**AC servo motor, 180 mm frame**

**Who needs it**
- Small machine builders and workshops that refit lathes, mills and feeders. They buy from our web shop and mount the motor themselves.
- Most returns of such motors come from transport damage, failed encoders and plugs that don't match.

**Goals**
- 27 N m continuous at 1,500 rpm, 67 N m peak, 4.3 kW class, from a 380 V three-phase servo drive.
- Smooth turning at slow feeds.
- Position signal: 2,500 lines a turn with A, B, Z and U, V, W, on 5 V.
- An encoder can be replaced without taking the rotor out.

**Must fit**
- Flange 180 square; pilot 114.3 h7, 3.2 high; four M12 bolts on a circle of 200, put in from behind.
- Shaft 35 h6, ending 65 from the mounting face, with a 10 x 8 x 50 key and an M8 thread in its end.
- Common cable sets with size 28 round plugs: four-pin power (earth, U, V, W) and fifteen-pin encoder.

**Loads and surroundings**
- Shaft: 1,470 N radial, 35 mm from the mounting face, and 490 N axial either way.
- Bearings: 30,000 h calculated life at those loads and full speed.
- Workshop air up to 40 °C, with oil splashing at the shaft; IP54.
- No cooling supply; the motor sheds its heat to still air and the machine's plate.

**Limits**
- At most 280 mm long behind the mounting face.
- Connectors, as shipped, within 160 mm of the shaft's axis.
- At most 30 kg, so that it travels as one ordinary parcel.
- Nothing may bend, come loose or let dirt in before first use.

**Business**
- 6,000 a year.
- Factory cost at most 250 US dollars, for a web price of about 520.

---

**What the ratings ask**

27 N m at 157 rad/s is 4.24 kW, which the trade rounds up to the 4.3 kW class. The peak is two and a half times the rated torque. The drive supplies 380 V, so the winding's own voltage at 1,500 rpm must stay well below that. No fan is wanted, so the heat has to leave through the housing and the flange.

**The mounting bolts set the stator's size**

The M12 bolts go in from behind, 100 from the axis. A socket head is 18 across, so the body may reach a radius of 91 at the corners. I make the housing a cross of two bands 116 wide round a circle of 176. At the corners that leaves 3 beside each bolt head and 8 of wall round a 160 stator.

With a bore of 92 and a stack of 120, rated torque needs a pull of 27 / (2π × 0.046² × 0.12) = 17 kPa on the bore's surface, which is reasonable without a fan. The rear bearing's hub stands inside the ring of end turns, and the motor ends 248 behind its face.

An iron housing would damp well. But this one holds about 1.22 dm³ of metal: 3.3 kg in aluminium, 8.8 kg in iron. The difference would take the 25.5 kg motor past 30 kg. It is therefore a 6063-T6 extrusion, sawn, bored and tapped. The die gives the cooling grooves along its length for nothing, and its cost suits 6,000 a year.

**Twelve coils on twelve teeth**

A distributed winding runs smoothly, but its end turns cross and need phase papers and lacing. I choose twelve slots and eight poles, with one coil on each tooth. A needle lays each phase as one uncut wire over four teeth, which leaves only six splices in the motor.

The needle needs a free lane, so copper fills only 28 % of the slot (68 × 1.77 of 422 mm²). Separate teeth could be wound fuller, but they would have to be joined into a true ring. The cost target decides for whole rings.

Each phase has 136 turns. At about 1 T in the gap and a winding factor of 0.83, torque per ampere is 3/√2 × 2 × 136 × 0.83 × 0.12 × 0.046 = 2.64 N m. Rated torque takes 10.2 A cold, or 5.8 A/mm². The no-load line voltage at 1,500 rpm is about 240 V, which leaves room under 380 V.

Slot liners are aramid paper, wedges are glass-polyester and the end insulators are PPS, since the winding is built to class F, 155 °C.

**A rotor that cogs less**

Eight poles against twelve slots give 24 cogging steps a turn, one every 15°. I split the rotor into four packs, each turned 3.75° from the last. Four keyways in every rotor sheet do this on a single straight key, so the stagger needs no die of its own. The sheets come from the stator sheets' centres, which saves steel.

The 32 magnets are bonded between ribs on the core. At 1,500 rpm a 25 g magnet pulls outward with only 26 N. A stainless sleeve 0.3 thick keeps a magnet out of the 0.8 air gap if its bond fails. Two brass rings take the balancing cuts.

**1,470 N in front of the flange**

The bearings' centres are 169 apart, and the load hangs 53.5 in front of the first. The front bearing carries 1,470 × 222.5 / 169 = 1,935 N and the rear one 465 N.

A 6308 is rated at about 41 kN. With 490 N of pull and 180 N of preload its equivalent load is about 2.4 kN, so its life is (41 / 2.4)³ = 5,000 million turns, or 55,000 h. A 6208, at 29 to 32 kN depending on its maker, would reach 22,000 to 30,000 h, which leaves no margin.

The front bearing is held both ways: the shield's floor takes a pull, and a steel retainer with four M4 screws takes a push. The rear 6306 slides in its seat against a wave washer, since aluminium and steel grow differently. The C45 shaft sees 78.6 N m at the front bearing, or 12.5 MPa on 40 mm. Its diameters follow from the 35 mm end and the steps that assembly needs.

**Gripping a steel stack in warm aluminium**

The stack is shrunk in, 0.17 to 0.33 tight over the tolerance bands. The housing outgrows it by 0.0018 a kelvin, so the loosest pair lets go near 114 °C. My estimate for the housing at rated load is 104 °C, which leaves about 0.02 of grip. That margin of 10 K is too little, since a stator that turns tears its live leads and leaves the feed without torque. Sheets 0.05 larger would stretch the housing to about 0.38 / 160 × 70,000 = 166 MPa, next to its yield at 170, so a 6 mm dowel stops the stack from turning. Drilling for it would put chips into a wound stator. Instead, every sheet is punched with a notch 6.2 wide behind one tooth, and the dowel is pressed through the housing's top before the stack slides over it. Its hole is P7, tight even at 160 °C, and the nameplate covers it. At peak torque the dowel would take 67 / 0.079 = 850 N, or 30 MPa of shear, and press on its hole with about 95 MPa. The shrink fit alone pulls the housing's wall with up to 0.33 / 160 × 70,000 = 144 MPa, and with about three times that at the hole's edge. The metal there yields a little, so the test of the grip must also show that heating and cooling don't crack it. With 0.1 of play each way it is only a stop, so the grip stays first on the test list.

**Shields, covers and sockets**

Both shields are A356, gravity die-cast and turned. They have thick hubs and deep-cut seats, where the pores of pressure casting would open. The small encoder cover and connector box are pressure die-cast in A380, which gives thin walls with little machining. Eight M8 screws hold each shield. The front ones are sunk so that the mounting face lies flat.

The power socket stands on a box 24.5 high, with room for loops in its leads. The encoder socket stands on a tower of its own cover, so signal wires never pass the power leads. O-rings and flat gaskets close the body. The shaft seal's lip faces out, toward the oil.

**An encoder that can be changed**

An encoder behind a coupling would add a part to buy and a soft spring in the control loop. Instead, a hollow-shaft unit sits directly on a taper at the shaft's end. A slotted spring plate stops its body from turning but lets it follow the shaft. Four cover screws give access, and an M10 screw jacks the hub off. The new unit is aligned by locking the rotor with direct current, turning the hub by its flats and trimming the body in its slots.

**Order of assembly**

The stator is wound, varnished and shrunk into the housing at 160 °C, over the dowel that stops it. The front bearing is clamped into its shield on the bench, away from magnets. The rotor is built, balanced and fitted with this front end, then guided in by a fixture, because the magnets pull hard sideways. The rear shield, seal, encoder, cover and power box follow.

**Check against the brief**

The heat test below, the test of the stator's grip, and each change, choice and costing that this list still asks for hold up the motor's release.

- Torque and peak: by calculation, to be tested. Hot, I estimate 11.7 A at 27 N m, so the drive must be chosen for that.
- 4.3 kW class: 4.24 kW at the shaft, so met only as a rounded class name.
- Still-air cooling in 40 °C air: to be tested. The winding's hot spot may come near 150 °C, close to class F. The four power pins leave none for a temperature sensor, so only the drive's limits protect it. The mounting sheet asks for a drive whose overload trip is set to the hot 11.7 A and remembers the heat through a restart. At 104 °C the housing also burns at a touch: it carries the hot-surface sign on its top, in front of the nameplate, and the sheet also asks for a guard that lets air through where a hand can reach the motor. The heat test must include such a guard and show whether a trip at 11.7 A is low enough.
- Smoothness: to be tested.
- Encoder signals: met, 2,500 lines with A, B, Z, U, V and W on 5 V. Replacement: met, from behind with the rotor in place. The unit's heat limit isn't given: its temperature beside the 104 °C housing must be worked out, and a unit rated for that ordered.
- Flange and shaft: met, with a 114.28 pilot 3.2 high, bolts on 200, and a 34.99 shaft ending at 65 with its key and M8 thread. Plugs: met in size and number of pins; the sockets' barrels are drawn smooth, so their locking form and pin layout must be taken from common cable sets before release, then tested with them.
- Shaft loads: met, with 12.5 MPa of bending in the shaft (63 with a fivefold notch at a groove, where C45 bears about 200 in rotation), 16 × 67 / (π × 0.035³) = 8 MPa of shear in its 35 mm end at peak torque and, under a push, at most 490 / 4 = 123 N on each retainer screw.
- Bearing life: met at 55,000 h for fatigue; grease life at working heat is to be worked out from the maker's data, then tested.
- IP54: to be tested. The box gasket's contact is only about 1.5 wide at its narrowest; if it leaks, the box's wall must thicken inward. Seal, O-rings and gaskets are NBR, good for about 100 °C, so beside a 104 °C housing they must become FKM.
- Length: met, 248 of 280. Connector height: met, 142.5 of 160 with the cap on. Mass: met, 25.5 of 30 kg.
- Parcel handling: to be tested by dropping. Both sockets wear the same dust cap, since an open one would take in dirt before first use.
- Cost: not costed; that must be done at 6,000 a year, against the 250 dollars, before release. Whole stamped rings, needle winding, rotor sheets from the stator's centres and the extruded housing serve it.

design.py (build123d, millimetres) builds the pieces and their assembly, and ends with product, the parts list, where each made piece names the folder of its shop programs. Its other words: bodies: what moves as one, the first standing still; joins: how the copies of a body hold; joints: a tree, each at 0 in the pose drawn; flexible: thin and springy; cables: drawn only; order: each copy with the way it comes from, and how far; show: about six seconds of the product at work; stands: false if it is held, hung or bolted down; mounted: what a wall, door or bench holds; in_place: wound, tied or threaded where it sits; carries: the load of its use; yearly: how many are made in a year; spec: the ratings, loads, sizes and flows of such a product; drives: what moves each axis; tools: tool points with their payload; tolerances: datums, sizes and fits that matter, by piece. Part 1 of 2:

FILE: design.py
"""AC servo motor, 180 mm frame: 27 N m at 1500 rpm, 380 V, 8 poles, 12 slots, 2500-line encoder."""
import math
from functools import cache

from build123d import *


# Pieces on the motor's axis have Z along it, rearward, and Y up. Stations count from the mounting face.
STOCK, SHIELD_STOCK = 0.6, 1.0  # machining stock on pressure and on gravity die castings
DRAFT, CORE_DRAFT = 1.0, 2.0
LEAD_IN = 0.5
SLIP = 0.1  # clearance of the encoder cover on its spigot
SPIGOT_PLAY = 0.01  # the shields' spigots are j6 in H7 seats
TAP_DRILL = {3: 2.5, 4: 3.3, 8: 6.8}
PITCH = {3: 0.5, 4: 0.7, 8: 1.25}
CLEAR = {3: 3.4, 4: 4.5, 8: 9.0}
DRILL_POINT = 140

# Front shield. Mounting face of the 180 servo frame: pilot 114.3 h7, four M12 bolts on a circle of 200
FRAME, DIAGONAL, FLANGE_T, FLANGE_CORNER = 180, 233, 18, 8
PILOT_D, PILOT_H = 114.28, 3.2
MOUNT_CIRCLE, MOUNT_HOLE = 200, 13.5
RECESS_IN, RECESS_OUT, RECESS_DEPTH, RECESS_RIB = 35.5, 45, 2, 10
TIE_CIRCLE, TIE_OFFSET, TIE_SCREW, TIE_BORE, TIE_SINK = 186, 15, 8, 13.5, 9
TIE_LENGTH, TIE_TAP = 25, 22
FRONT_WEB, FRONT_HUB_D, RIB_W, RIBS, FRONT_RIB_TOP = 6, 106, 4, 8, 16
SPIGOT_H, SPIGOT_WALL = 4, 3
SEAL_D, SEAL_SUNK, GARTER_CIRCLE, GARTER_D = 60, 0.5, 49, 1.8
SEAL_W, SEAL_STOP_D, SEAL_PRESS, LIP_PRESS = 7, 56, 0.2, 0.6
RING_RELIEF, RING_SHOULDER = 0.8, 4.5  # a seat's floor touches the outer ring only

# Housing
BODY, BAND, WAIST_D, HOUSING_L = 179, 116, 176, 170
GROOVE_W, GROOVE_DEPTH, GROOVE_ROOT, GROOVE_PITCH, FIN_TIP = 4, 3.5, 1.5, 6.6, 0.6
FIRST_GROOVE, SIDE_GROOVES, TOP_GROOVES = 12.7, 7, 4
FLANK_GROOVE, FLANK_GROOVES, FLANK_DEPTH = 75.7, 2, 3
FRONT_SEAT_D, STATOR_D, REAR_SEAT_D, EXTRUDED_BORE = 161, 160, 158, 156
UNDERCUT_W, UNDERCUT_DEPTH = 2, 0.3
SEAT_UNDERCUT = 0.08  # it squares the corner at the stator's shoulder, and still grips the last sheets
LEAD_HOLE, LEAD_OFFSET, EARTH_POINT, EARTH_TAP, BOX_TAP = 11, 10, (10, -4), 6, 8.3
PLATE_W, PLATE_L, PLATE_T, PLATE_CORNER, PLATE_AT = 40, 76, 0.2, 2, 92
SIGN_W, SIGN_AT = 30, 23

# Rear shield
REAR_T, REAR_WAIST_D, REAR_CORNER = 14, 179, 1.5
REAR_WEB, REAR_RIB_H, REAR_HUB_D, SHAFT_HOLE = 4, 1.5, 90, 32
COVER_SEAT_H, ENCODER_SEAT_H, ENCODER_SEAT_D, WASHER_GAP = 1, 2, 66, 3
REAR_TIE_LENGTH, REAR_TIE_SINK = 20, 8.5

# Encoder cover
COVER_D, COVER_L, COVER_WALL, COVER_FLANGE_D, COVER_FLANGE_T = 73, 45, 3, 96, 5
COVER_CIRCLE, COVER_SCREW_L, COVER_TAP = 83, 12, 8.5
TOWER_TOP, TOWER_TAP = 86, 8

# Connector box, sockets (size 28 round receptacles, screws on a square of 30) and dust cap
BOX, BOX_H, BOX_CORNER, BOX_AT, BOX_FOOT, BOX_FOOT_H = 40, 24.5, 3, 166, 41.2, 2
BOX_WALL, BOX_BOSS_R = 3, 3.2
SOCKET_SCREWS, SOCKET_FLANGE_T, SOCKET_H, SOCKET_D, SOCKET_NECK_D, SOCKET_NECK_H = 30, 3, 18, 33, 31.5, 4
SOCKET_BORE, SOCKET_DEPTH, SOCKET_TAIL_D, SOCKET_TAIL = 28, 14, 28, 3
INSERT_D, INSERT_STOP, INSERT_KEY, INSERT_ARM, INSERT_BARB, LATCH_AT = 24, 1, 2.5, 1.2, 0.5, -1.5
POWER_PIN_D, SIGNAL_PIN_D, PIN_H, PIN_CUP = 3, 1.5, 11, 3.5
GASKET, GASKET_SEAT, GASKET_T, GASKET_SET, GASKET_BORE, GASKET_HOLE = 37, 37.3, 1, 0.8, 33, 3.3
CAP_H, CAP_MOUTH_D, CAP_TOP_D, CAP_RIM_D, CAP_RIM_H, CAP_WALL = 13, 36.5, 39, 40.5, 2.5, 1.5
PIP_D, PIP_H = 5, 6
CAP_GRIP = 0.5
BUSH_BORE, BUSH_HEAD_D, BUSH_HEAD_H, BUSH_PRESS, BUSH_BARB = 8.5, 12.8, 1.2, 0.3, 0.5
LUG_T, LUG_REACH, LUG_ANGLE = 0.8, 10, 100

# Bearings as bore, outside, width, ball, balls: 6308 and 6306
FRONT_BEARING, REAR_BEARING = (40, 90, 23, 15, 8), (30, 72, 19, 12, 8)
FRONT_BEARING_AT, REAR_BEARING_AT = 7, 178
RETAINER_NIP = 0.2  # the front bearing stands proud of its hub, so that the retainer clamps it
RETAINER_D, RETAINER_T, RETAINER_BORE, RETAINER_CIRCLE, RETAINER_SCREWS, RETAINER_TAP = 108, 2.5, 80, 98, 4, 11
PEG_D, PEG_H, PEG_HOLE, PEG_HOLE_DEPTH = 3, 1.2, 3.2, 2  # two pegs locate the retainer on its hub
# DIN 471 circlips as groove diameter, thickness, width, lug height
FRONT_CLIP, REAR_CLIP = (37.5, 1.75, 4.4, 6), (28.6, 1.5, 3.5, 5)
CLIP_PLAY = 0.1
WAVE_IN, WAVE_OUT, WAVE_T, WAVES, WAVE_PRELOAD = 62, 71, 0.8, 4, 0.3
# O-rings as bore, and their face grooves
CORD, BODY_RING, COVER_RING, RING_GROOVE_W, RING_GROOVE_DEPTH = 2, 164, 70, 2.7, 1.5

# Shaft: end 35 h6 with a DIN 6885 A key and an M8 centre hole. Its shoulder stands 1 before the pilot, so that a hub on it turns clear
SHAFT_D, SHAFT_OUT, SHOULDER_AT, SHOULDER_R, SHOULDER_EDGE, END_TAP = 34.99, 65, -PILOT_H - 1, 0.6, 0.3, 20
KEY_W, KEY_H, KEY_L, KEY_DEPTH, KEY_AT, KEY_ANGLE = 10, 8, 50, 5, -35, -33
KEY_PRESS, CORE_KEY_L = 0.02, 110  # both keyways are P9, the tight seat of DIN 6885
TRACK_D, K5, COLLAR_D, CORE_SEAT_D, CORE_PRESS, CORE_LEAD_IN, ABUTMENT_D = 39.96, 0.01, 52, 45, 0.07, 2, 38
CLIP_LAND, NECK_D, TAPER_D, TAPER_L, TAPER, TAPER_TAP = 2.4, 14, 9, 11, 0.1, 10  # encoder taper 9, 1:10

# Cores and magnets
SHEET, CORE_L, CORE_AT = 0.5, 120, 110
# The housing outgrows the stack as it warms, so the shrink fit is a heavy one
STATOR_BORE, STATOR_SHRINK, SLOTS = 92, 0.25, 12
STATOR_BAND, CORE_BAND = [-0.04, 0.08], [-0.035, 0.04]  # limits of the stator sheet's rim and of the rotor sheets' bore
TOOTH_W, SLOT_FROM, SLOT_TO, SLOT_MOUTH, SLOT_CORNER = 14, 47.5, 71.7, 4, 0.8
WELD_NOTCHES, WELD_NOTCH_D = 6, 4
# A dowel through the housing's top stands in a notch of the stack and stops it from turning. Its hole is P7, which holds it at 160 C too
LOCK_D, LOCK_L, LOCK_PRESS, LOCK_REACH, LOCK_NOTCH_W, LOCK_NOTCH_DEPTH = 6, 10, 0.02, 2.5, 6.2, 3
ROTOR_CORE_D, ROTOR_HOLE_D, ROTOR_HOLE_CIRCLE = 81.4, 7, 62
CORE_KEYWAY_W, CORE_KEYWAY_H, POLE_RIB_W, POLE_RIB_H = 10.05, 3.3, 4.8, 1.2
INTERLOCKS, INTERLOCK_CIRCLE, INTERLOCK_D, INTERLOCK_H = 4, 72, 3, 0.3
END_SLOT_L, END_SLOT_W = 3.6, INTERLOCK_D - 0.04  # the end sheet's slots pinch the pegs between their flanks
# Each row of magnets is turned by a quarter of the cogging's period of 15 degrees
POLES, MAGNET_ROWS, MAGNET_T, MAGNET_ARC, MAGNET_GAP, STAGGER, BOND = 8, 4, 4, 38, 0.2, 3.75, 0.05
SLEEVE_T, SLEEVE_BOND, RING_D, RING_T = 0.3, 0.15, 88, 5
RING_PRESS = 0.1  # brass outgrows the shaft, so the balance rings sit tighter on it than the core

# Winding: each phase is one uncut wire of 1.5 with grade 2 enamel, 34 turns round every third tooth
PHASES, WIRE, ENAMEL_D, WIRE_PITCH, TURNS, LAYER_ROWS, OUTER_ROW, KNEE = 3, 1.5, 1.62, 1.85, 34, (12, 12, 6, 6), 69.5, 2
LINER_T, LINER_CUFF = 0.25, 3.5
WEDGE_W, WEDGE_T, WEDGE_OUT = 9.4, 1, 8
WALL_D, WALL_H, INSULATOR_WALL, SADDLE_H, SADDLE_R, CHEEK_H, CHEEK_AT = 149.2, 21, 2, 10, 6.8, 14, 46.4
TOP_LAYER_LIFT = 0.8  # the last layer rides over the step from the second to the third
NOTCH_W, DEEP_NOTCH, SHALLOW_NOTCH = 6, 4, 17  # the notches' width, and their floors over the core
SPLICE_D, SPLICE_L, LEAD_SPLICE, STAR_SPLICE = 3.6, 15, 15, 20  # the last two in degrees from their teeth
LEAD_D, SLEEVING_D = 2.2, 2.6  # 1.5 mm2 in PTFE, and the sleeving on the winding's tails

# Encoder
ENCODER_D, ENCODER_L, ENCODER_GAP, ENCODER_WALL, ENCODER_CIRCLE = 48, 30, 5, 1.5, 56
LEAF_T, LEAF_IN, LEAF_OUT, LEAF_RISE, LEAF_LEG, LEAF_FOOT, TRIM = 0.3, 38, 46, 3, 8, 8, 15  # the feet's slots trim it by 15 degrees each way
ENCODER_BASE, HUB_D, HUB_L, HUB_FLATS, HUB_SCREW_AT, JACK_THREAD = 9, 14, 33, 13, 21, 10
DISC_D, DISC_AT, BOARD_AT, BOARD_T, PLUG = 38, 12, 15, 1.6, (20, 5, 6)

# Stations and places that follow
AXIS_H, TOP = FRAME / 2, BODY / 2
REAR_AT = FLANGE_T + HOUSING_L
COVER_AT = REAR_AT + REAR_T + COVER_SEAT_H
ENCODER_AT = COVER_AT + ENCODER_SEAT_H + ENCODER_GAP
CORE_FROM, CORE_TO, SHEETS = CORE_AT - CORE_L / 2, CORE_AT + CORE_L / 2, round(CORE_L / SHEET)
FRONT_BEARING_END = FRONT_BEARING_AT + FRONT_BEARING[2]
FRONT_HUB_END = FRONT_BEARING_END - RETAINER_NIP
REAR_CLIP_AT = REAR_BEARING_AT + REAR_BEARING[2]
SEAL_AT = SEAL_SUNK - PILOT_H
SHAFT_END = ENCODER_AT + TAPER_L
REAR_HUB_END, REAR_FLOOR = REAR_BEARING_AT - REAR_AT, REAR_CLIP_AT + WASHER_GAP - REAR_AT
COVER_SEAT = REAR_T + COVER_SEAT_H
ENCODER_SEAT = COVER_SEAT + ENCODER_SEAT_H
RING_BORE = CORE_SEAT_D + CORE_PRESS - RING_PRESS
SLEEVE_BORE = ROTOR_CORE_D + 2 * (BOND + MAGNET_T + SLEEVE_BOND)
SOCKET_FLOOR = SOCKET_FLANGE_T + SOCKET_H - SOCKET_DEPTH
SLOT_PITCH, POLE_PITCH, PACK_SHEETS = 360 / SLOTS, 360 / POLES, SHEETS // MAGNET_ROWS
ROW_TURNS = [(row - (MAGNET_ROWS - 1) / 2) * STAGGER for row in range(MAGNET_ROWS)]
CORE_KEYWAYS = [2 * row * POLE_PITCH - turn for row, turn in enumerate(ROW_TURNS)]


def polar(radius, angle):
    return radius * math.cos(math.radians(angle)), radius * math.sin(math.radians(angle))


def lean(height, angle):
    return height * math.tan(math.radians(angle))


TIE_POINTS = [polar(TIE_CIRCLE / 2, corner + side * TIE_OFFSET) for corner in (45, 135, 225, 315) for side in (-1, 1)]
MOUNT_POINTS = [polar(MOUNT_CIRCLE / 2, corner) for corner in (45, 135, 225, 315)]
RETAINER_POINTS = [polar(RETAINER_CIRCLE / 2, 45 + 360 * k / RETAINER_SCREWS) for k in range(RETAINER_SCREWS)]  # their heads lie between the coils
PEG_POINTS = [polar(RETAINER_CIRCLE / 2, corner) for corner in (0, 180)]
INTERLOCK_POINTS = [polar(INTERLOCK_CIRCLE / 2, POLE_PITCH + 360 * k / INTERLOCKS) for k in range(INTERLOCKS)]
COVER_POINTS = [polar(COVER_CIRCLE / 2, corner) for corner in (45, 135, 225, 315)]
ENCODER_POINTS = [polar(ENCODER_CIRCLE / 2, side) for side in (0, 180)]
SOCKET_POINTS = [(x * SOCKET_SCREWS / 2, y * SOCKET_SCREWS / 2) for x, y in ((1, 1), (-1, 1), (-1, -1), (1, -1))]
POWER_PINS = [polar(5.5, angle) for angle in (180, 270, 0, 90)]  # 1 earth, 2 U, 3 V, 4 W
SIGNAL_PINS = [(4.5 * (k - (count - 1) / 2), 4.5 * (row - 1.5)) for row, count in enumerate((3, 5, 4, 3)) for k in range(count)]


def outline(points, plane=Plane.XZ):
    """A closed outline; a third number rounds that corner. On XZ it is a half section, in radius and station."""
    with BuildSketch(plane) as sketch:
        Polygon(*[p[:2] for p in points], align=None)
        for x, y, *radius in points:
            if radius:
                fillet(sketch.vertices().sort_by_distance((x, y, 0))[0], radius[0])
    return sketch.sketch


def band(inside, outside, start, end):
    """The half section of a plain ring, by its diameters."""
    return outline([(inside / 2, start), (outside / 2, start), (outside / 2, end), (inside / 2, end)])


def drilled_depth(size, tapped):
    return tapped + 2 * PITCH[size]


def tapped_hole(size, depth):
    """A blind metric hole along -Z: the thread, then the tap drill and its point."""
    r, floor = TAP_DRILL[size] / 2, -drilled_depth(size, depth)
    with BuildPart() as hole:
        revolve(outline([(0, 0), (size / 2, 0), (size / 2, -depth), (r, -depth), (r, floor), (0, floor - lean(r, 90 - DRILL_POINT / 2))]), Axis.Z)
    return hole.part


def ring_groove(bore, face, way):
    middle = bore + CORD
    return band(middle - RING_GROOVE_W, middle + RING_GROOVE_W, face, face + way * RING_GROOVE_DEPTH)


def facing_back(station):
    return Plane.XY.offset(station)


def facing_front(station):
    return Plane((0, 0, station), x_dir=(1, 0, 0), z_dir=(0, 0, -1))


def facing_up(height, station):
    return Plane((0, height, station), x_dir=(-1, 0, 0), z_dir=(0, 1, 0))


# ---------------------------------------------------------------- shields, housing and covers

def pockets(inside, outside, mouth, depth, way):
    """Cored pockets between a shield's hub and rim, which leave its ribs."""
    with BuildPart() as cores:
        with BuildSketch(facing_back(mouth) if way > 0 else facing_front(mouth)) as sectors:
            Circle(outside)
            Circle(inside, mode=Mode.SUBTRACT)
            with PolarLocations(outside, RIBS):
                Rectangle(outside, RIB_W, mode=Mode.SUBTRACT)
            fillet(sectors.vertices(), 4)
        extrude(amount=depth, taper=3)
        fillet(cores.edges().group_by(Axis.Z)[-1 if way > 0 else 0], min(2, depth / 2))
    return cores.part


@cache
def front_casting():
    """The front shield as it leaves the die: a flange with a ribbed hollow behind it."""
    stock = SHIELD_STOCK
    pilot, hub, seat = PILOT_D / 2 + stock, FRONT_HUB_D / 2, FRONT_BEARING[1] / 2 - stock
    spigot, rim = FRONT_SEAT_D / 2 + stock, FRONT_SEAT_D / 2 - SPIGOT_WALL
    back, lip, end, floor = FLANGE_T + stock, FLANGE_T + SPIGOT_H + stock, FRONT_HUB_END + stock, FRONT_BEARING_AT + stock
    hub_foot, rim_foot = hub + lean(end - FRONT_RIB_TOP, CORE_DRAFT), rim - lean(lip - FRONT_RIB_TOP, 3)
    with BuildPart() as casting:
        with BuildSketch(facing_back(-stock)) as flange:
            Rectangle(FRAME, FRAME)
            Circle(DIAGONAL / 2, mode=Mode.INTERSECT)
            fillet(flange.vertices(), FLANGE_CORNER)
        extrude(amount=back + stock, taper=DRAFT)
        revolve(outline([(0, -PILOT_H - stock), (pilot, -PILOT_H - stock), (pilot + lean(PILOT_H, 4), -stock, 1.5), (pilot + 3, -stock),
                         (spigot + 3, back - 1), (spigot + 3, back), (spigot + lean(SPIGOT_H, 4), back, 1.5), (spigot, lip), (rim - 1, lip), (rim - 1, end), (0, end)]), Axis.Z)
        revolve(outline([(hub, end), (hub_foot, FRONT_RIB_TOP, 1), (rim_foot, FRONT_RIB_TOP, 1), (rim, lip), (rim, end)]), Axis.Z, mode=Mode.SUBTRACT)
        add(pockets(hub_foot + 1.2, rim_foot - 1.2, FRONT_RIB_TOP, FRONT_RIB_TOP - FRONT_WEB, -1), mode=Mode.SUBTRACT)
        revolve(outline([(0, floor), (seat - lean(end - floor, CORE_DRAFT), floor, 2), (seat, end), (0, end)]), Axis.Z, mode=Mode.SUBTRACT)
        with BuildSketch(facing_back(-PILOT_H - stock)) as recesses:
            Circle(RECESS_OUT)
            Circle(RECESS_IN, mode=Mode.SUBTRACT)
            with PolarLocations(RECESS_OUT, 3, start_angle=60):
                Rectangle(RECESS_OUT, RECESS_RIB, mode=Mode.SUBTRACT)
            fillet(recesses.vertices(), 2)
        extrude(amount=RECESS_DEPTH + stock, taper=8, mode=Mode.SUBTRACT)
        fillet(casting.edges().filter_by_position(Axis.Z, RECESS_DEPTH - PILOT_H - 0.01, RECESS_DEPTH - PILOT_H + 0.01), 0.8)
    return casting.part


def front_face_path():
    """The turned front, from the flange's corners to the pilot's face, in radius and station."""
    r = PILOT_D / 2
    return [(DIAGONAL / 2 + 1, 0), (r, 0), (r, LEAD_IN - PILOT_H), (r - LEAD_IN, -PILOT_H)]


def joint_face_path(seat_d, face, way):
    """A shield's turned joint face and spigot."""
    r, tip = (seat_d - SPIGOT_PLAY) / 2, face + way * SPIGOT_H
    return [(DIAGONAL / 2 + 1, face), (r, face), (r, tip - way * LEAD_IN), (r - LEAD_IN, tip), (seat_d / 2 - SPIGOT_WALL - 1, tip)]


def front_seat_path():
    """The bearing seat, H7, from its mouth to the seal's stop."""
    r, floor, stop = FRONT_BEARING[1] / 2, FRONT_BEARING_AT, SEAL_STOP_D / 2
    return [(r + LEAD_IN, FRONT_HUB_END), (r, FRONT_HUB_END - LEAD_IN), (r, floor), (r - RING_SHOULDER, floor),
            (r - RING_SHOULDER - RING_RELIEF, floor - RING_RELIEF), (stop, floor - RING_RELIEF), (stop, SEAL_AT + SEAL_W)]


def seal_seat_path():
    r = SEAL_D / 2
    return [(r + LEAD_IN, -PILOT_H), (r, LEAD_IN - PILOT_H), (r, SEAL_AT + SEAL_W), (SEAL_STOP_D / 2, SEAL_AT + SEAL_W)]


def skimmed(path, beyond):
    """All that lies beyond a turned path, as far as a station."""
    return outline([*path, (path[-1][0], beyond), (path[0][0], beyond)])


def make_front_shield():
    with BuildPart() as shield:
        add(front_casting())
        revolve(skimmed([*front_face_path(), (0, -PILOT_H)], -PILOT_H - 2), Axis.Z, mode=Mode.SUBTRACT)
        revolve(skimmed(joint_face_path(FRONT_SEAT_D, FLANGE_T, 1), FRONT_HUB_END), Axis.Z, mode=Mode.SUBTRACT)
        revolve(band(0, FRONT_SEAT_D, FRONT_HUB_END, FRONT_HUB_END + 2), Axis.Z, mode=Mode.SUBTRACT)
        revolve(outline([(0, FRONT_HUB_END), *front_seat_path()[:-1], *seal_seat_path()[::-1], (0, -PILOT_H)]), Axis.Z, mode=Mode.SUBTRACT)
        revolve(ring_groove(BODY_RING, FLANGE_T, -1), Axis.Z, mode=Mode.SUBTRACT)
        with Locations(facing_front(0)):
            with Locations(*MOUNT_POINTS):
                Hole(MOUNT_HOLE / 2)
            with Locations(*TIE_POINTS):
                CounterBoreHole(CLEAR[TIE_SCREW] / 2, TIE_BORE / 2, TIE_SINK)
        with Locations(facing_back(FRONT_HUB_END)), Locations(*RETAINER_POINTS):
            add(tapped_hole(4, RETAINER_TAP), mode=Mode.SUBTRACT)
        with Locations(facing_back(FRONT_HUB_END)), Locations(*PEG_POINTS):
            Hole(PEG_HOLE / 2, depth=PEG_HOLE_DEPTH)
    return shield.part


def cross_section(across, waist):
    """Two crossed bands round a circle: the open corners clear the mounting bolts."""
    with BuildSketch() as section:
        Rectangle(across, BAND + across - BODY)
        Rectangle(BAND + across - BODY, across)
        Circle(waist / 2)
    return section.sketch


@cache
def housing_section():
    """The extrusion's outside. The underside repeats the top."""
    side = [way * (FIRST_GROOVE + k * GROOVE_PITCH) for k in range(SIDE_GROOVES) for way in (1, -1)]
    flank = [way * (FLANK_GROOVE + k * GROOVE_PITCH) for k in range(FLANK_GROOVES) for way in (1, -1)]
    with BuildSketch() as section:
        add(cross_section(BODY, WAIST_D))
        for turn, places, face, depth in ((0, side, TOP, GROOVE_DEPTH), (90, side[-2 * TOP_GROOVES:], TOP, GROOVE_DEPTH),
                                          (0, flank, BAND / 2, FLANK_DEPTH), (90, flank, BAND / 2, FLANK_DEPTH)):
            with PolarLocations(face, 2, start_angle=turn), Locations(*[(0, place) for place in places]):
                RectangleRounded(2 * depth, GROOVE_W, GROOVE_ROOT, mode=Mode.SUBTRACT)
        fillet([v for v in section.vertices() if any(abs(abs(c) - face) < 1e-6 for c in (v.X, v.Y) for face in (TOP, BAND / 2))], FIN_TIP)
    return section.sketch


def housing_bore_path():
    """The front shield's seat, the stator's seat with its shoulder, and the rear shield's seat, all H7.
    The shields' seats get their last cut from the stator's bore once it is shrunk in; here they are bored with its seat."""
    front, stator, rear = FRONT_SEAT_D / 2, STATOR_D / 2, REAR_SEAT_D / 2
    start, stop = CORE_FROM - FLANGE_T, CORE_TO - FLANGE_T
    return [(front + LEAD_IN, 0), (front, LEAD_IN), (front, start - 3), (stator, start - 1), (stator, stop), (rear, stop),
            (rear, HOUSING_L - LEAD_IN), (rear + LEAD_IN, HOUSING_L)]


def make_housing():
    stop = CORE_TO - FLANGE_T
    with BuildPart() as housing:
        extrude(housing_section(), HOUSING_L)
        revolve(outline([(0, 0), *housing_bore_path(), (0, HOUSING_L)]), Axis.Z, mode=Mode.SUBTRACT)
        revolve(band(0, STATOR_D + 2 * SEAT_UNDERCUT, stop - UNDERCUT_W, stop), Axis.Z, mode=Mode.SUBTRACT)
        with Locations(facing_front(0), facing_back(HOUSING_L)), Locations(*TIE_POINTS):
            add(tapped_hole(TIE_SCREW, TIE_TAP), mode=Mode.SUBTRACT)
        with Locations(facing_up(TOP, BOX_AT - FLANGE_T)):
            with Locations(*SOCKET_POINTS):
                add(tapped_hole(3, BOX_TAP), mode=Mode.SUBTRACT)
            with Locations(EARTH_POINT):
                add(tapped_hole(4, EARTH_TAP), mode=Mode.SUBTRACT)
            with Locations((0, LEAD_OFFSET)):
                CounterSinkHole(LEAD_HOLE / 2, LEAD_HOLE / 2 + 0.3, depth=15, counter_sink_angle=90)
        with Locations(facing_up(TOP, PLATE_AT - FLANGE_T)):
            Hole((LOCK_D - LOCK_PRESS) / 2, depth=TOP - STATOR_D / 2 + 1)
    return housing.part


def rear_cores():
    """What the die's front half carries past the parting: the ribbed hollow round the end turns, and the bearing's core."""
    stock = SHIELD_STOCK
    hub, rim, seat = REAR_HUB_D / 2, REAR_SEAT_D / 2 - SPIGOT_WALL, REAR_BEARING[1] / 2 - stock
    end, lip, ribs, floor = REAR_HUB_END - stock, -SPIGOT_H - stock, REAR_T - REAR_WEB - REAR_RIB_H, REAR_FLOOR - stock
    hub_foot, rim_foot = hub + lean(ribs - end, CORE_DRAFT), rim - lean(ribs - lip, 2.5)
    with BuildPart() as cores:
        revolve(outline([(hub, end), (hub_foot, ribs, 1), (rim_foot, ribs, 1), (rim, lip), (rim, end)]), Axis.Z)
        add(pockets(hub_foot + 1.2, rim_foot - 1.2, ribs, REAR_RIB_H, 1))
        revolve(outline([(0, end), (seat, end), (seat - lean(floor - end, CORE_DRAFT), floor, 2), (0, floor)]), Axis.Z)
    return cores.part


@cache
def rear_casting():
    """The rear shield as it leaves the die."""
    stock = SHIELD_STOCK
    spigot, rim, pad, boss = REAR_SEAT_D / 2 + stock, REAR_SEAT_D / 2 - SPIGOT_WALL, COVER_FLANGE_D / 2, ENCODER_SEAT_D / 2 + stock
    end, lip, back = REAR_HUB_END - stock, -SPIGOT_H - stock, REAR_T + stock
    with BuildPart() as casting:
        with BuildSketch(facing_back(-stock)) as plate:
            add(cross_section(FRAME, REAR_WAIST_D))
            fillet(plate.vertices(), REAR_CORNER)
        extrude(amount=back + stock, taper=DRAFT)
        revolve(outline([(0, end), (rim - 1, end), (rim - 1, lip), (spigot, lip), (spigot + lean(SPIGOT_H, 4), -stock, 1.5), (spigot + 3, -stock),
                         (pad + 3, back - 1), (pad + 3, back), (pad + 1, COVER_SEAT + stock), (boss + 0.3, COVER_SEAT + stock), (boss, ENCODER_SEAT + stock), (0, ENCODER_SEAT + stock)]), Axis.Z)
        add(rear_cores(), mode=Mode.SUBTRACT)
    return casting.part


def rear_seat_path():
    """The floating bearing's seat, from its mouth to the shaft's hole."""
    r = REAR_BEARING[1] / 2 + K5
    return [(r + LEAD_IN, REAR_HUB_END), (r, REAR_HUB_END + LEAD_IN), (r, REAR_FLOOR), (SHAFT_HOLE / 2, REAR_FLOOR), (SHAFT_HOLE / 2, ENCODER_SEAT)]


def cover_seat_path():
    """The turned back: the plate, the face under the encoder cover, its spigot, and the encoder's face."""
    r, pad = (ENCODER_SEAT_D - SLIP) / 2, COVER_FLANGE_D / 2
    return [(DIAGONAL / 2 + 1, REAR_T), (pad + 2, REAR_T), (pad, COVER_SEAT), (r, COVER_SEAT), (r, ENCODER_SEAT - LEAD_IN), (r - LEAD_IN, ENCODER_SEAT),
            (SHAFT_HOLE / 2 - 2, ENCODER_SEAT)]


def make_rear_shield():
    with BuildPart() as shield:
        add(rear_casting())
        revolve(skimmed(joint_face_path(REAR_SEAT_D, 0, -1), REAR_HUB_END), Axis.Z, mode=Mode.SUBTRACT)
        revolve(band(0, REAR_SEAT_D, REAR_HUB_END - 2, REAR_HUB_END), Axis.Z, mode=Mode.SUBTRACT)
        revolve(skimmed([*cover_seat_path()[:-1], (0, ENCODER_SEAT)], ENCODER_SEAT + 2), Axis.Z, mode=Mode.SUBTRACT)
        revolve(outline([(0, REAR_HUB_END), *rear_seat_path(), (0, ENCODER_SEAT)]), Axis.Z, mode=Mode.SUBTRACT)
        revolve(ring_groove(BODY_RING, 0, 1), Axis.Z, mode=Mode.SUBTRACT)
        with Locations(facing_back(REAR_T)), Locations(*TIE_POINTS):
            CounterBoreHole(CLEAR[TIE_SCREW] / 2, TIE_BORE / 2, REAR_TIE_SINK)
        with Locations(facing_back(COVER_SEAT)), Locations(*COVER_POINTS):
            add(tapped_hole(4, COVER_TAP), mode=Mode.SUBTRACT)
        with Locations(facing_back(ENCODER_SEAT)), Locations(*ENCODER_POINTS):
            Hole(3 / 2, depth=ENCODER_SEAT - REAR_FLOOR)
    return shield.part


def box_room(plane):
    """The room inside the connector box and the cover's tower, with a screw boss in each corner."""
    with BuildSketch(plane) as room:
        Rectangle(BOX - 2 * BOX_WALL, BOX - 2 * BOX_WALL)
        with Locations(*SOCKET_POINTS):
            Circle(BOX_BOSS_R, mode=Mode.SUBTRACT)
        fillet(room.vertices(), 2)
    return room.sketch


def gasket_room(plane):
    """A gasket's seat, sunk inside a rim that sets its squeeze and earths metal to metal."""
    with BuildPart() as room:
        with BuildSketch(plane):
            RectangleRounded(GASKET_SEAT, GASKET_SEAT, (GASKET_SEAT - SOCKET_SCREWS) / 2)
        extrude(amount=-GASKET_SET)
    return room.part


@cache
def box_casting():
    with BuildPart() as casting:
        with BuildSketch(Plane.XY.offset(-STOCK)):
            RectangleRounded(BOX, BOX, BOX_CORNER)
        extrude(amount=BOX_H + 2 * STOCK, taper=DRAFT)
        with BuildSketch(Plane.XY.offset(-STOCK)):
            RectangleRounded(BOX_FOOT, BOX_FOOT, BOX_CORNER + (BOX_FOOT - BOX) / 2)
        extrude(amount=BOX_FOOT_H + STOCK, taper=3)
        fillet(casting.faces().filter_by(Plane.XY).sort_by(Axis.Z)[1].outer_wire().edges(), 0.4)
        extrude(box_room(Plane.XY.offset(-STOCK)), BOX_H + 2 * STOCK, taper=CORE_DRAFT, mode=Mode.SUBTRACT)
    return casting.part


def make_connector_box():
    with BuildPart() as box:
        add(box_casting())
        split(bisect_by=Plane.XY, keep=Keep.TOP)
        split(bisect_by=Plane.XY.offset(BOX_H), keep=Keep.BOTTOM)
        add([gasket_room(facing_front(0)), gasket_room(facing_back(BOX_H))], mode=Mode.SUBTRACT)
        with Locations(*SOCKET_POINTS):
            Hole(CLEAR[3] / 2)
    return box.part


def cover_room():
    """The room round the encoder, which the die's core forms."""
    r, depth = ENCODER_SEAT_D / 2 - STOCK, COVER_L - COVER_WALL
    with BuildPart() as room:
        revolve(outline([(0, -STOCK), (r, -STOCK), (r - lean(depth, 1.5), depth, 3), (0, depth)]), Axis.Z)
    return room.part


def tower_room():
    """The cable way through the tower, which a slide forms."""
    with BuildPart() as room:
        extrude(box_room(facing_up(TOWER_TOP + 2, BOX / 2)), -(TOWER_TOP - 18), taper=1.3)
    return room.part


@cache
def cover_casting():
    r, flange = COVER_D / 2, COVER_FLANGE_D / 2
    with BuildPart() as casting:
        with BuildSketch(facing_back(-STOCK)) as tower:
            with Locations((0, (TOWER_TOP + 1.2) / 2)):
                Rectangle(BOX + 1, TOWER_TOP + 1.2)
        extrude(amount=BOX + STOCK, taper=DRAFT)
        fillet(casting.edges().filter_by(lambda e: e.center().Z > BOX - 1 and abs(e.center().X) > 1), BOX_CORNER)
        revolve(outline([(0, -STOCK), (flange, -STOCK), (flange - lean(COVER_FLANGE_T, 3), COVER_FLANGE_T, 1), (r, COVER_FLANGE_T, 1),
                         (r - lean(COVER_L - COVER_FLANGE_T, 1.5), COVER_L, 4), (0, COVER_L)]), Axis.Z)
        fillet(casting.edges(Select.NEW).filter_by(lambda e: e.center().Z > COVER_FLANGE_T - 0.1), 1)
        add([cover_room(), tower_room()], mode=Mode.SUBTRACT)
    return casting.part


def make_encoder_cover():
    r, depth = ENCODER_SEAT_D / 2, ENCODER_SEAT_H + 0.5
    with BuildPart() as cover:
        add(cover_casting())
        split(bisect_by=Plane.XY, keep=Keep.TOP)
        split(bisect_by=facing_up(TOWER_TOP, 0), keep=Keep.BOTTOM)
        add(gasket_room(facing_up(TOWER_TOP, BOX / 2)), mode=Mode.SUBTRACT)
        revolve(outline([(0, 0), (r + LEAD_IN, 0), (r, LEAD_IN), (r, depth), (0, depth)]), Axis.Z, mode=Mode.SUBTRACT)
        revolve(ring_groove(COVER_RING, 0, 1), Axis.Z, mode=Mode.SUBTRACT)
        with Locations(*COVER_POINTS):
            Hole(CLEAR[4] / 2)
        with Locations(facing_up(TOWER_TOP, BOX / 2)), Locations(*SOCKET_POINTS):
            add(tapped_hole(3, TOWER_TAP), mode=Mode.SUBTRACT)
    return cover.part


def make_retainer():
    with BuildPart() as retainer:
        with BuildSketch():
            Circle(RETAINER_D / 2)
            Circle(RETAINER_BORE / 2, mode=Mode.SUBTRACT)
            with Locations(*RETAINER_POINTS):
                Circle(CLEAR[4] / 2, mode=Mode.SUBTRACT)
        extrude(amount=RETAINER_T)
        with Locations(*PEG_POINTS):
            Cylinder(PEG_D / 2, 2 * PEG_H)
        with Locations(facing_back(RETAINER_T)), Locations(*PEG_POINTS):
            Hole(PEG_D / 2, depth=PEG_H)
    return retainer.part


def make_gasket():
    with BuildPart() as gasket:
        with BuildSketch():
            RectangleRounded(GASKET, GASKET, (GASKET - SOCKET_SCREWS) / 2)
            Circle(GASKET_BORE / 2, mode=Mode.SUBTRACT)
            with Locations(*SOCKET_POINTS):
                Circle(GASKET_HOLE / 2, mode=Mode.SUBTRACT)
        extrude(amount=GASKET_T / 2, both=True)
    return gasket.part


def make_nameplate():
    with BuildPart() as plate:
        with BuildSketch():
            RectangleRounded(PLATE_W, PLATE_L, PLATE_CORNER)
        extrude(amount=PLATE_T)
    return plate.part


def cap_room():
    """The cap's inside: a land under the roof grips the socket's barrel."""
    r, roof = SOCKET_D / 2, CAP_H - CAP_WALL
    with BuildPart() as room:
        revolve(outline([(0, 0), (r + 0.6, 0), (r + 0.3, 0.8), (r + 0.15, roof - 4), (r - CAP_GRIP / 2, roof - 3), (r - CAP_GRIP / 2, roof), (0, roof)]), Axis.Z)
    return room.part


def make_dust_cap():
    rim, pip = CAP_H - CAP_RIM_H, PIP_D / 2
    with BuildPart() as cap:
        revolve(outline([(0, 0), (CAP_MOUTH_D / 2, 0, 0.6), (CAP_TOP_D / 2, rim), (CAP_RIM_D / 2, rim), (CAP_RIM_D / 2 - 0.1, CAP_H, 1.6),
                         (pip + 0.2, CAP_H, 0.5), (pip, CAP_H + PIP_H, 1.2), (0, CAP_H + PIP_H)]), Axis.Z)
        add(cap_room(), mode=Mode.SUBTRACT)
    return cap.part


# ---------------------------------------------------------------- stator

def slot_side(inset=0.0):
    """One side of a slot on the X axis, from its mouth along the tooth to its floor; a third number is the liner's radius in that corner."""
    def flank(x):
        return x, lean(x, SLOT_PITCH / 2) - (TOOTH_W / 2 + inset) / math.cos(math.pi / SLOTS), SLOT_CORNER - inset

    return [(SLOT_FROM + inset, SLOT_MOUTH / 2), flank(SLOT_FROM + inset), flank(SLOT_TO - inset)]


def both_sides(points):
    return [(x, -y, *radius) for x, y, *radius in points] + points[::-1]


def slot_points():
    """The punch's corner radii of half a sheet are left off."""
    return both_sides([(STATOR_BORE / 2 - 1, SLOT_MOUTH / 2), *[corner[:2] for corner in slot_side()]])


def make_stator_lamination():
    with BuildPart() as lamination:
        with BuildSketch():
            Circle((STATOR_D + STATOR_SHRINK) / 2)
            Circle(STATOR_BORE / 2, mode=Mode.SUBTRACT)
            with PolarLocations(0, SLOTS, start_angle=SLOT_PITCH / 2):
                add(outline(slot_points(), Plane.XY), mode=Mode.SUBTRACT)
            with PolarLocations(STATOR_D / 2, WELD_NOTCHES):
                Circle(WELD_NOTCH_D / 2, mode=Mode.SUBTRACT)
            with Locations((0, STATOR_D / 2)):
                Rectangle(LOCK_NOTCH_W, 2 * LOCK_NOTCH_DEPTH, mode=Mode.SUBTRACT)
        extrude(amount=SHEET)
    return lamination.part


def make_slot_liner():
    """Class F aramid paper. Its lips fold under the teeth's tips, where the wedge laps them."""
    with BuildPart() as liner:
        extrude(outline(both_sides(slot_side()) + both_sides(slot_side(LINER_T))[::-1], Plane.XY), CORE_L / 2 + LINER_CUFF, both=True)
    return liner.part


def wedge_points():
    head = SLOT_FROM + LINER_T
    return both_sides([(head, WEDGE_W / 2), (head + WEDGE_T, WEDGE_W / 2), (head + WEDGE_T, WEDGE_T / 2), (SLOT_TO - LINER_T - 0.1, WEDGE_T / 2)])


def make_slot_wedge():
    """A T section of class F glass-polyester: its head closes the slot, and its blade parts the two phases in the slot and at the end turns."""
    with BuildPart() as wedge:
        extrude(outline(wedge_points(), Plane.XY), CORE_L / 2 + WEDGE_OUT, both=True)
    return wedge.part


def layer_offset(layer):
    """From a tooth's middle to the middle of a layer of wire."""
    return TOOTH_W / 2 + LINER_T + ENAMEL_D / 2 + layer * WIRE_PITCH


def saddle_section(x, inset=0.0):
    half, top = TOOTH_W / 2 - inset, SADDLE_H - inset
    crown = half - lean(top, DRAFT)
    return outline([(-half, 0), (half, 0), (crown, top, SADDLE_R - inset), (-crown, top, SADDLE_R - inset)], Plane.YZ.offset(x))


def saddle_hollow():
    """The mould's core hollows each saddle from below."""
    start, end = CHEEK_AT + INSULATOR_WALL + 0.2, WALL_D / 2 - INSULATOR_WALL - 0.4
    with BuildPart() as hollow:
        with BuildSketch(), Locations(((start + end) / 2, 0)):
            Rectangle(end - start, TOOTH_W)
        extrude(amount=SADDLE_H, taper=DRAFT)
        extrude(saddle_section(0, INSULATOR_WALL), WALL_D / 2, mode=Mode.INTERSECT)
    return hollow.part


def saddle():
    """It carries a coil over the end of its tooth, between a cheek at the bore and a rib on the wall."""
    start, end, rib = CHEEK_AT + INSULATOR_WALL / 2, (WALL_D - INSULATOR_WALL) / 2, OUTER_ROW + ENAMEL_D / 2
    with BuildPart() as part:
        extrude(saddle_section(start), end - start)
        for middle, size, height in ((start, (INSULATOR_WALL, TOOTH_W), CHEEK_H), ((rib + end) / 2, (end - rib, INSULATOR_WALL), SHALLOW_NOTCH)):
            with BuildSketch(), Locations((middle, 0)):
                Rectangle(*size)
            extrude(amount=height, taper=DRAFT)
    return part.part


def make_end_insulator():
    """Its saddles sit between the liners' cuffs. The wire enters a coil by a deep notch in the wall and leaves it by a shallow one."""
    r, slope = WALL_D / 2, lean(WALL_H, DRAFT / 2 + 0.1)
    with BuildPart() as insulator:
        revolve(outline([(r - INSULATOR_WALL, 0), (r, 0), (r - slope, WALL_H), (r - INSULATOR_WALL + slope, WALL_H)]), Axis.Z)
        for floor, y in ((DEEP_NOTCH, layer_offset(0) + 1.5), (SHALLOW_NOTCH, -layer_offset(len(LAYER_ROWS) - 1) - 1.5)):
            with BuildSketch(Plane.XY.offset(floor)), PolarLocations(r - INSULATOR_WALL, SLOTS), Locations((0, y)):
                Rectangle(4 * INSULATOR_WALL, NOTCH_W)
            extrude(amount=WALL_H, taper=-DRAFT, mode=Mode.SUBTRACT)
        with PolarLocations(0, SLOTS):
            add(saddle())
            add(saddle_hollow(), mode=Mode.SUBTRACT)
    return insulator.part


def tooth_corners():
    """One coil round the tooth on the X axis, as corners with their bend radii: it begins and ends at the front, in the outer row.
    The upper layers keep to the slot's wide part, and leave a lane of 3.2 for the winding needle."""
    sides = [(k // 2, layer) for layer, rows in enumerate(LAYER_ROWS) for k in range(2 * rows)[::(-1) ** layer][layer > 0:]][:2 * TURNS]
    corners = []
    for n, pair in enumerate(zip(sides, sides[1:])):
        way, level = (-1) ** n, pair[1][1]
        z = CORE_L / 2 + SADDLE_H + ENAMEL_D / 2 + level * WIRE_PITCH + TOP_LAYER_LIFT * (level == len(LAYER_ROWS) - 1)
        ends = [Vector(OUTER_ROW - row * WIRE_PITCH, flank * layer_offset(layer), way * z) for (row, layer), flank in zip(pair, (-way, way))]
        corners += [(end, (ends[1] - ends[0]).length / 2) for end in ends]
    return corners


def splice_place(end):
    """A splice lies along the insulator's wall with Z toward its coil: the lead's at the rear (1), the star point's at the front (-1)."""
    angle, floor = (LEAD_SPLICE, DEEP_NOTCH) if end > 0 else (STAR_SPLICE - PHASES * SLOT_PITCH, SHALLOW_NOTCH)
    return Rot(0, 0, angle) * Pos((WALL_D + SPLICE_D) / 2, 0, end * (CORE_L / 2 + floor + ENAMEL_D / 2)) * Rot(90, 0, 0)


def coil_corners():
    """A phase's whole wire. It starts at the rear, and crosses from coil to coil round the outside of the front insulator,
    falling from a shallow notch to a deep one, so that the three phases lie side by side there with 3 of air between them."""
    r, step, tooth = (WALL_D + ENAMEL_D) / 2, PHASES * SLOT_PITCH, tooth_corners()
    enters = Vector(OUTER_ROW, -layer_offset(0), -CORE_L / 2 - DEEP_NOTCH - ENAMEL_D / 2)
    leaves = Vector(OUTER_ROW, tooth[-1][0].Y, -CORE_L / 2 - SHALLOW_NOTCH - ENAMEL_D / 2)

    def outside(point, touch):
        """Where the wire, led out along X, meets the tangent that touches at that place."""
        return Vector((touch.X ** 2 + touch.Y ** 2 - point.Y * touch.Y) / touch.X, point.Y, point.Z)

    def turned(corners, angle):
        return [(point.rotate(Axis.Z, angle), radius) for point, radius in corners]

    def tail(point, place):
        return [((place * Pos(0, 0, 1)).position, 0), (outside(point, place.position), KNEE), (point, KNEE)]

    first, last = (math.degrees(math.asin((p.Y + math.copysign(2 * KNEE, p.Y)) / r)) for p in (leaves, enters))
    out, back = outside(leaves, Vector(polar(r, first))), outside(enters, Vector(polar(r, last))).rotate(Axis.Z, step)
    half = (step + last - first) / 2
    apex = Vector(*polar(r / math.cos(math.radians(half)), first + half), (out.Z + back.Z) / 2)
    crossover = [(leaves, KNEE), (out, KNEE), (apex, r), (back, KNEE), (enters.rotate(Axis.Z, step), KNEE)]
    corners = tail(enters.rotate(Axis.X, 180), splice_place(1)) + tooth[2:]
    for k in range(SLOTS // PHASES - 1):
        corners += turned(crossover + turned(tooth, step), k * step)
    return corners + turned(tail(leaves, Rot(0, 0, step) * splice_place(-1))[::-1], -step)


def coil_edges():
    corners, edges = coil_corners(), []
    here = corners[0][0]
    for (before, _), (corner, radius), (after, _) in zip(corners, corners[1:], corners[2:]):
        into, onward = (corner - before).normalized(), (after - corner).normalized()
        setback = lean(radius, into.get_angle(onward) / 2)
        start, end = corner - into * setback, corner + onward * setback
        if (start - here).length > 1e-4:
            edges += [Edge.make_line(here, start), Edge.make_tangent_arc(start, into, end)]
        else:
            edges[-1] = Edge.make_three_point_arc(edges[-1] @ 0, here, end)  # an end turn is one half circle
        here = end
    return edges + [Edge.make_line(here, corners[-1][0])]


def make_coil():
    """The four coils of one phase. Enamel and varnish fill the gaps between the turns."""
    path = Wire(coil_edges())
    with BuildPart() as coil:
        with BuildSketch(Plane(path @ 0, z_dir=path % 0)):
            Circle(WIRE / 2)
        sweep(path=path, clean=False)
    return coil.part


# ---------------------------------------------------------------- rotor

def shaft_steps():
    """Each diameter, with the stations between which it runs, from the drive end."""
    collar_end, seat_end = CORE_FROM - RING_T, CORE_TO + RING_T + CORE_LEAD_IN
    return [(SHAFT_D, -SHAFT_OUT, SHOULDER_AT), (TRACK_D, SHOULDER_AT, FRONT_BEARING_AT), (FRONT_BEARING[0] + K5, FRONT_BEARING_AT, FRONT_BEARING_END),
            (COLLAR_D, FRONT_BEARING_END, collar_end), (CORE_SEAT_D + CORE_PRESS, collar_end, seat_end), (ABUTMENT_D, seat_end, REAR_BEARING_AT),
            (REAR_BEARING[0] + K5, REAR_BEARING_AT, REAR_CLIP_AT + REAR_CLIP[1] + CLIP_PLAY + CLIP_LAND),
            (NECK_D, REAR_CLIP_AT + REAR_CLIP[1] + CLIP_PLAY + CLIP_LAND, ENCODER_AT - 1)]


def shaft_grooves():
    """Diameter, from and to: two circlip grooves, and the grinding wheel's undercuts."""
    front, core, rear = [shaft_steps()[k] for k in (2, 4, 6)]
    return [(FRONT_CLIP[0], FRONT_BEARING_AT - FRONT_CLIP[1] - CLIP_PLAY, FRONT_BEARING_AT), (front[0] - 2 * UNDERCUT_DEPTH, front[2] - UNDERCUT_W, front[2]),
            (core[0] - 2 * UNDERCUT_DEPTH, core[1], core[1] + UNDERCUT_W), (rear[0] - 2 * UNDERCUT_DEPTH, rear[1], rear[1] + UNDERCUT_W),
            (REAR_CLIP[0], REAR_CLIP_AT, REAR_CLIP_AT + REAR_CLIP[1] + CLIP_PLAY)]


def shaft_path():
    """The shaft's outline in radius and station, with a chamfer on each step's free end."""
    path = []
    for k, (d, start, end) in enumerate(shaft_steps()):
        r, edge, lead = d / 2, SHOULDER_EDGE if k == 1 else LEAD_IN, CORE_LEAD_IN if k == 4 else LEAD_IN
        path += [(r - edge, start), (r, start + edge)] if k in (0, 1, 3) else [(r, start)]
        path += [(r, end - lead), (r - LEAD_IN, end)] if k >= 3 else [(r, end)]
    return path + [((TAPER_D + TAPER) / 2, ENCODER_AT - 1), ((TAPER_D - TAPER * TAPER_L) / 2, SHAFT_END)]


def keyways():
    """Width, floor, from and to of the drive's keyway and of the core's."""
    return [(KEY_W - KEY_PRESS, d / 2 - KEY_DEPTH, middle - length / 2, middle + length / 2)
            for d, middle, length in ((SHAFT_D, KEY_AT, KEY_L), (CORE_SEAT_D, CORE_AT, CORE_KEY_L))]

def make_shaft():
    path = [(*p, SHOULDER_R) if p == (SHAFT_D / 2, SHOULDER_AT) else p for p in shaft_path()]
    with BuildPart() as shaft:
        revolve(outline([(0, -SHAFT_OUT), *path, (0, SHAFT_END)]), Axis.Z)
        for d, start, end in shaft_grooves():
            revolve(band(d, COLLAR_D, start, end), Axis.Z, mode=Mode.SUBTRACT)
        for width, floor, start, end in keyways():
            with BuildSketch(Plane((floor, 0, (start + end) / 2), x_dir=(0, 0, 1), z_dir=(1, 0, 0))):
                SlotOverall(end - start, width)
            extrude(amount=KEY_H, mode=Mode.SUBTRACT)
        for face, size, depth in ((facing_front(-SHAFT_OUT), 8, END_TAP), (facing_back(SHAFT_END), 4, TAPER_TAP)):
            with Locations(face):
                add(tapped_hole(size, depth), mode=Mode.SUBTRACT)
                CounterSinkHole(TAP_DRILL[size] / 2, size / 2 + 0.4, depth=depth, counter_sink_angle=60)
    return shaft.part


def rotor_section():
    """Ribs on the rim locate the magnets. Each of the four packs sits on the key by another keyway, which staggers it."""
    with BuildSketch() as section:
        Circle(ROTOR_CORE_D / 2)
        with PolarLocations(ROTOR_CORE_D / 2, POLES):
            RectangleRounded(2 * POLE_RIB_H, POLE_RIB_W, 0.3)
        Circle(CORE_SEAT_D / 2, mode=Mode.SUBTRACT)
        with Locations(*[Rot(0, 0, angle) * Pos(CORE_SEAT_D / 2, 0) for angle in CORE_KEYWAYS]):
            RectangleRounded(2 * CORE_KEYWAY_H, CORE_KEYWAY_W, 0.5, mode=Mode.SUBTRACT)
        with PolarLocations(ROTOR_HOLE_CIRCLE / 2, POLES, start_angle=POLE_PITCH / 2):
            Circle(ROTOR_HOLE_D / 2, mode=Mode.SUBTRACT)
    return section.sketch


def make_rotor_lamination():
    """The die clinches its half-sheared pegs into the next sheet's pits."""
    with BuildPart() as lamination:
        extrude(rotor_section(), SHEET)
        with Locations(facing_back(SHEET + INTERLOCK_H / 2)), Locations(*INTERLOCK_POINTS):
            Cylinder(INTERLOCK_D / 2, INTERLOCK_H)
        with Locations(*INTERLOCK_POINTS):
            Cylinder(INTERLOCK_D / 2, 2 * INTERLOCK_H, mode=Mode.SUBTRACT)
    return lamination.part


def make_rotor_end_lamination():
    """It ends a pack: radial slots take the last pegs, which centre it and have room along their distance."""
    with BuildPart() as lamination:
        extrude(rotor_section(), SHEET)
        with BuildSketch(), PolarLocations(INTERLOCK_CIRCLE / 2, INTERLOCKS, start_angle=POLE_PITCH):
            SlotOverall(END_SLOT_L, END_SLOT_W)
        extrude(amount=SHEET, mode=Mode.SUBTRACT)
    return lamination.part


def balance_ring_section():
    bore, r, c = RING_BORE / 2, RING_D / 2, LEAD_IN
    return [(bore + c, 0), (r - c, 0), (r, c), (r, RING_T - c), (r - c, RING_T), (bore + c, RING_T), (bore, RING_T - c), (bore, c)]


def make_balance_ring():
    with BuildPart() as ring:
        revolve(outline(balance_ring_section()), Axis.Z)
    return ring.part


def make_sleeve():
    """Welded stainless strip that keeps the magnets on."""
    with BuildPart() as sleeve:
        revolve(band(SLEEVE_BORE, SLEEVE_BORE + 2 * SLEEVE_T, 0, CORE_L), Axis.Z)
    return sleeve.part


# ---------------------------------------------------------------- bought parts

def make_magnet():
    inside = ROTOR_CORE_D + 2 * BOND
    with BuildPart() as magnet:
        revolve(band(inside, inside + 2 * MAGNET_T, MAGNET_GAP / 2, CORE_L / MAGNET_ROWS - MAGNET_GAP / 2), Axis.Z, MAGNET_ARC)
    return magnet.part


def make_key(length):
    with BuildPart() as key:
        with BuildSketch():
            SlotOverall(length, KEY_W)
        extrude(amount=KEY_H)
        chamfer(key.edges().filter_by(Plane.XY), 0.4)
    return key.part


def make_lock_pin():
    r, c = LOCK_D / 2, 0.6
    with BuildPart() as pin:
        revolve(outline([(0, 0), (r - c, 0), (r, c), (r, LOCK_L - c), (r - c, LOCK_L), (0, LOCK_L)]), Axis.Z)
    return pin.part


def make_hot_sign():
    """The triangle of the hot-surface sign."""
    half = SIGN_W / 2
    with BuildPart() as sign:
        extrude(outline([(-half, 0, PLATE_CORNER), (half, 0, PLATE_CORNER), (0, lean(half, 60), PLATE_CORNER)], Plane.XY), PLATE_T)
    return sign.part


def make_inner_ring(bore, outside, width, ball, balls):
    """A deep-groove bearing's inner ring, with its balls."""
    track = (bore + outside) / 4
    with BuildPart() as ring:
        revolve(outline([(bore / 2, 0, 1.5), (track - 0.3 * ball, 0), (track - 0.3 * ball, width), (bore / 2, width, 1.5)]), Axis.Z)
        with Locations((0, 0, width / 2)):
            Torus(track, ball / 2 - 0.2, mode=Mode.SUBTRACT)
            with PolarLocations(track, balls, start_angle=180 / balls):
                Sphere(ball / 2)
    return ring.part


def make_outer_ring(bore, outside, width, ball, balls):
    """The outer ring, with a seal on each side."""
    track = (bore + outside) / 4
    land, lip = track + 0.3 * ball, track - 0.3 * ball + 0.05
    with BuildPart() as ring:
        revolve(outline([(land, 0), (outside / 2, 0, 1.5), (outside / 2, width, 1.5), (land, width), (land, width - 0.6), (lip, width - 0.6), (lip, width - 2),
                         (land, width - 2), (land, 2), (lip, 2), (lip, 0.6), (land, 0.6)]), Axis.Z)
        with Locations((0, 0, width / 2)):
            Torus(track, ball / 2 + 0.03, mode=Mode.SUBTRACT)
    return ring.part


def make_circlip(groove, thickness, width, lug):
    r = groove / 2
    with BuildPart() as clip:
        with BuildSketch():
            with Locations((0, -width / 4)):
                Circle(r + 0.75 * width)
            with Locations((0, r + lug / 2 - 1)):
                RectangleRounded(2.4 * lug, lug + 2, 2)
            Circle(r, mode=Mode.SUBTRACT)
            with Locations((0, r)):
                Rectangle(2, 3 * lug, mode=Mode.SUBTRACT)
            with Locations((0, r + lug / 2 - 0.3)), GridLocations(1.3 * lug, 0, 2, 1):
                Circle(1.2, mode=Mode.SUBTRACT)
        extrude(amount=thickness)
    return clip.part


def make_wave_washer():
    """It stands 4.5 high when free and presses with 180 N; drawn only a little higher than its gap."""
    swing, count = (WASHER_GAP + WAVE_PRELOAD - WAVE_T) / 2, 12 * WAVES
    rims = [Edge.make_spline([(*polar(d / 2, 360 * k / count), swing * math.cos(2 * math.pi * WAVES * k / count) - WAVE_T / 2) for k in range(count)], periodic=True)
            for d in (WAVE_IN, WAVE_OUT)]
    with BuildPart() as washer:
        add(Solid.extrude(Face.make_surface_from_curves(*rims), (0, 0, WAVE_T)))
    return washer.part


def make_o_ring(bore):
    with BuildPart() as ring:
        Torus((bore + CORD) / 2, CORD / 2)
    return ring.part


def make_shaft_seal():
    """Its open side faces out, toward the driven machine's oil."""
    shaft, lip, r = TRACK_D / 2, (TRACK_D - LIP_PRESS) / 2, (SEAL_D + SEAL_PRESS) / 2
    with BuildPart() as seal:
        revolve(outline([(shaft + 1.3, 0.6), (shaft + 4, 0.6, 0.6), (shaft + 4, 3), (shaft + 3, 5), (r - 2, 5, 0.8), (r - 2, 0, 0.4), (r, 0), (r, SEAL_W - 0.6),
                         (r - 0.6, SEAL_W), (shaft + 0.3, SEAL_W), (shaft + 0.3, SEAL_W - 0.8), (shaft + 1.2, 4.5), (lip, 2.4), (lip, 1.8)]), Axis.Z)
        add(make_garter_spring(), mode=Mode.SUBTRACT)
    return seal.part


def make_garter_spring():
    """The seal's own spring, which lies over its lip."""
    with BuildPart() as spring:
        with Locations((0, 0, 2)):
            Torus(GARTER_CIRCLE / 2, GARTER_D / 2)
    return spring.part


def make_encoder_body():
    """Base, cap and spring plate. The plate's ring floats like a gimbal between two legs up to the body and two legs down to its slotted feet:
    it gives 0.5 along the axis for about 3 N and follows the shaft sideways, but is stiff against turning."""
    r, bore, ring, foot = ENCODER_D / 2, HUB_D / 2 + 0.03, LEAF_RISE - ENCODER_GAP, -ENCODER_GAP
    with BuildPart() as body:
        revolve(outline([(bore, 0), (r, 0), (r, ENCODER_L, 1.5), (bore + 0.5, ENCODER_L), (bore + 0.5, ENCODER_L - ENCODER_WALL), (r - ENCODER_WALL, ENCODER_L - ENCODER_WALL),
                         (r - ENCODER_WALL, ENCODER_BASE), (bore, ENCODER_BASE)]), Axis.Z)
        with BuildSketch(Plane.XY.offset(ring)):
            Circle(LEAF_OUT / 2)
            Rectangle(LEAF_OUT + 2 * LEAF_T, LEAF_LEG)
            Rectangle(LEAF_LEG, LEAF_OUT + 2 * LEAF_T)
            Circle(LEAF_IN / 2, mode=Mode.SUBTRACT)
        extrude(amount=LEAF_T)
        for angle, to in ((0, foot), (90, 0)):
            with BuildSketch(Plane.XY.offset(ring)), PolarLocations((LEAF_OUT + LEAF_T) / 2, 2, start_angle=angle):
                Rectangle(LEAF_T, LEAF_LEG)
            extrude(amount=to - ring)
        with BuildSketch(Plane.XY.offset(foot)):
            Circle((ENCODER_CIRCLE + LEAF_FOOT) / 2)
            Rectangle(2 * ENCODER_CIRCLE, lean(ENCODER_CIRCLE, TRIM) + LEAF_FOOT, mode=Mode.INTERSECT)
            Rectangle(LEAF_OUT, ENCODER_CIRCLE, mode=Mode.SUBTRACT)
            for side in (0, 180):
                SlotArc(Edge.make_circle(ENCODER_CIRCLE / 2, start_angle=side - TRIM, end_angle=side + TRIM), CLEAR[3], mode=Mode.SUBTRACT)
        extrude(amount=LEAF_T)
        with BuildSketch(facing_up(r - 5, BOARD_AT + BOARD_T + PLUG[1] / 2)):
            Rectangle(*PLUG[:2])
        extrude(amount=6, mode=Mode.SUBTRACT)
    return body.part
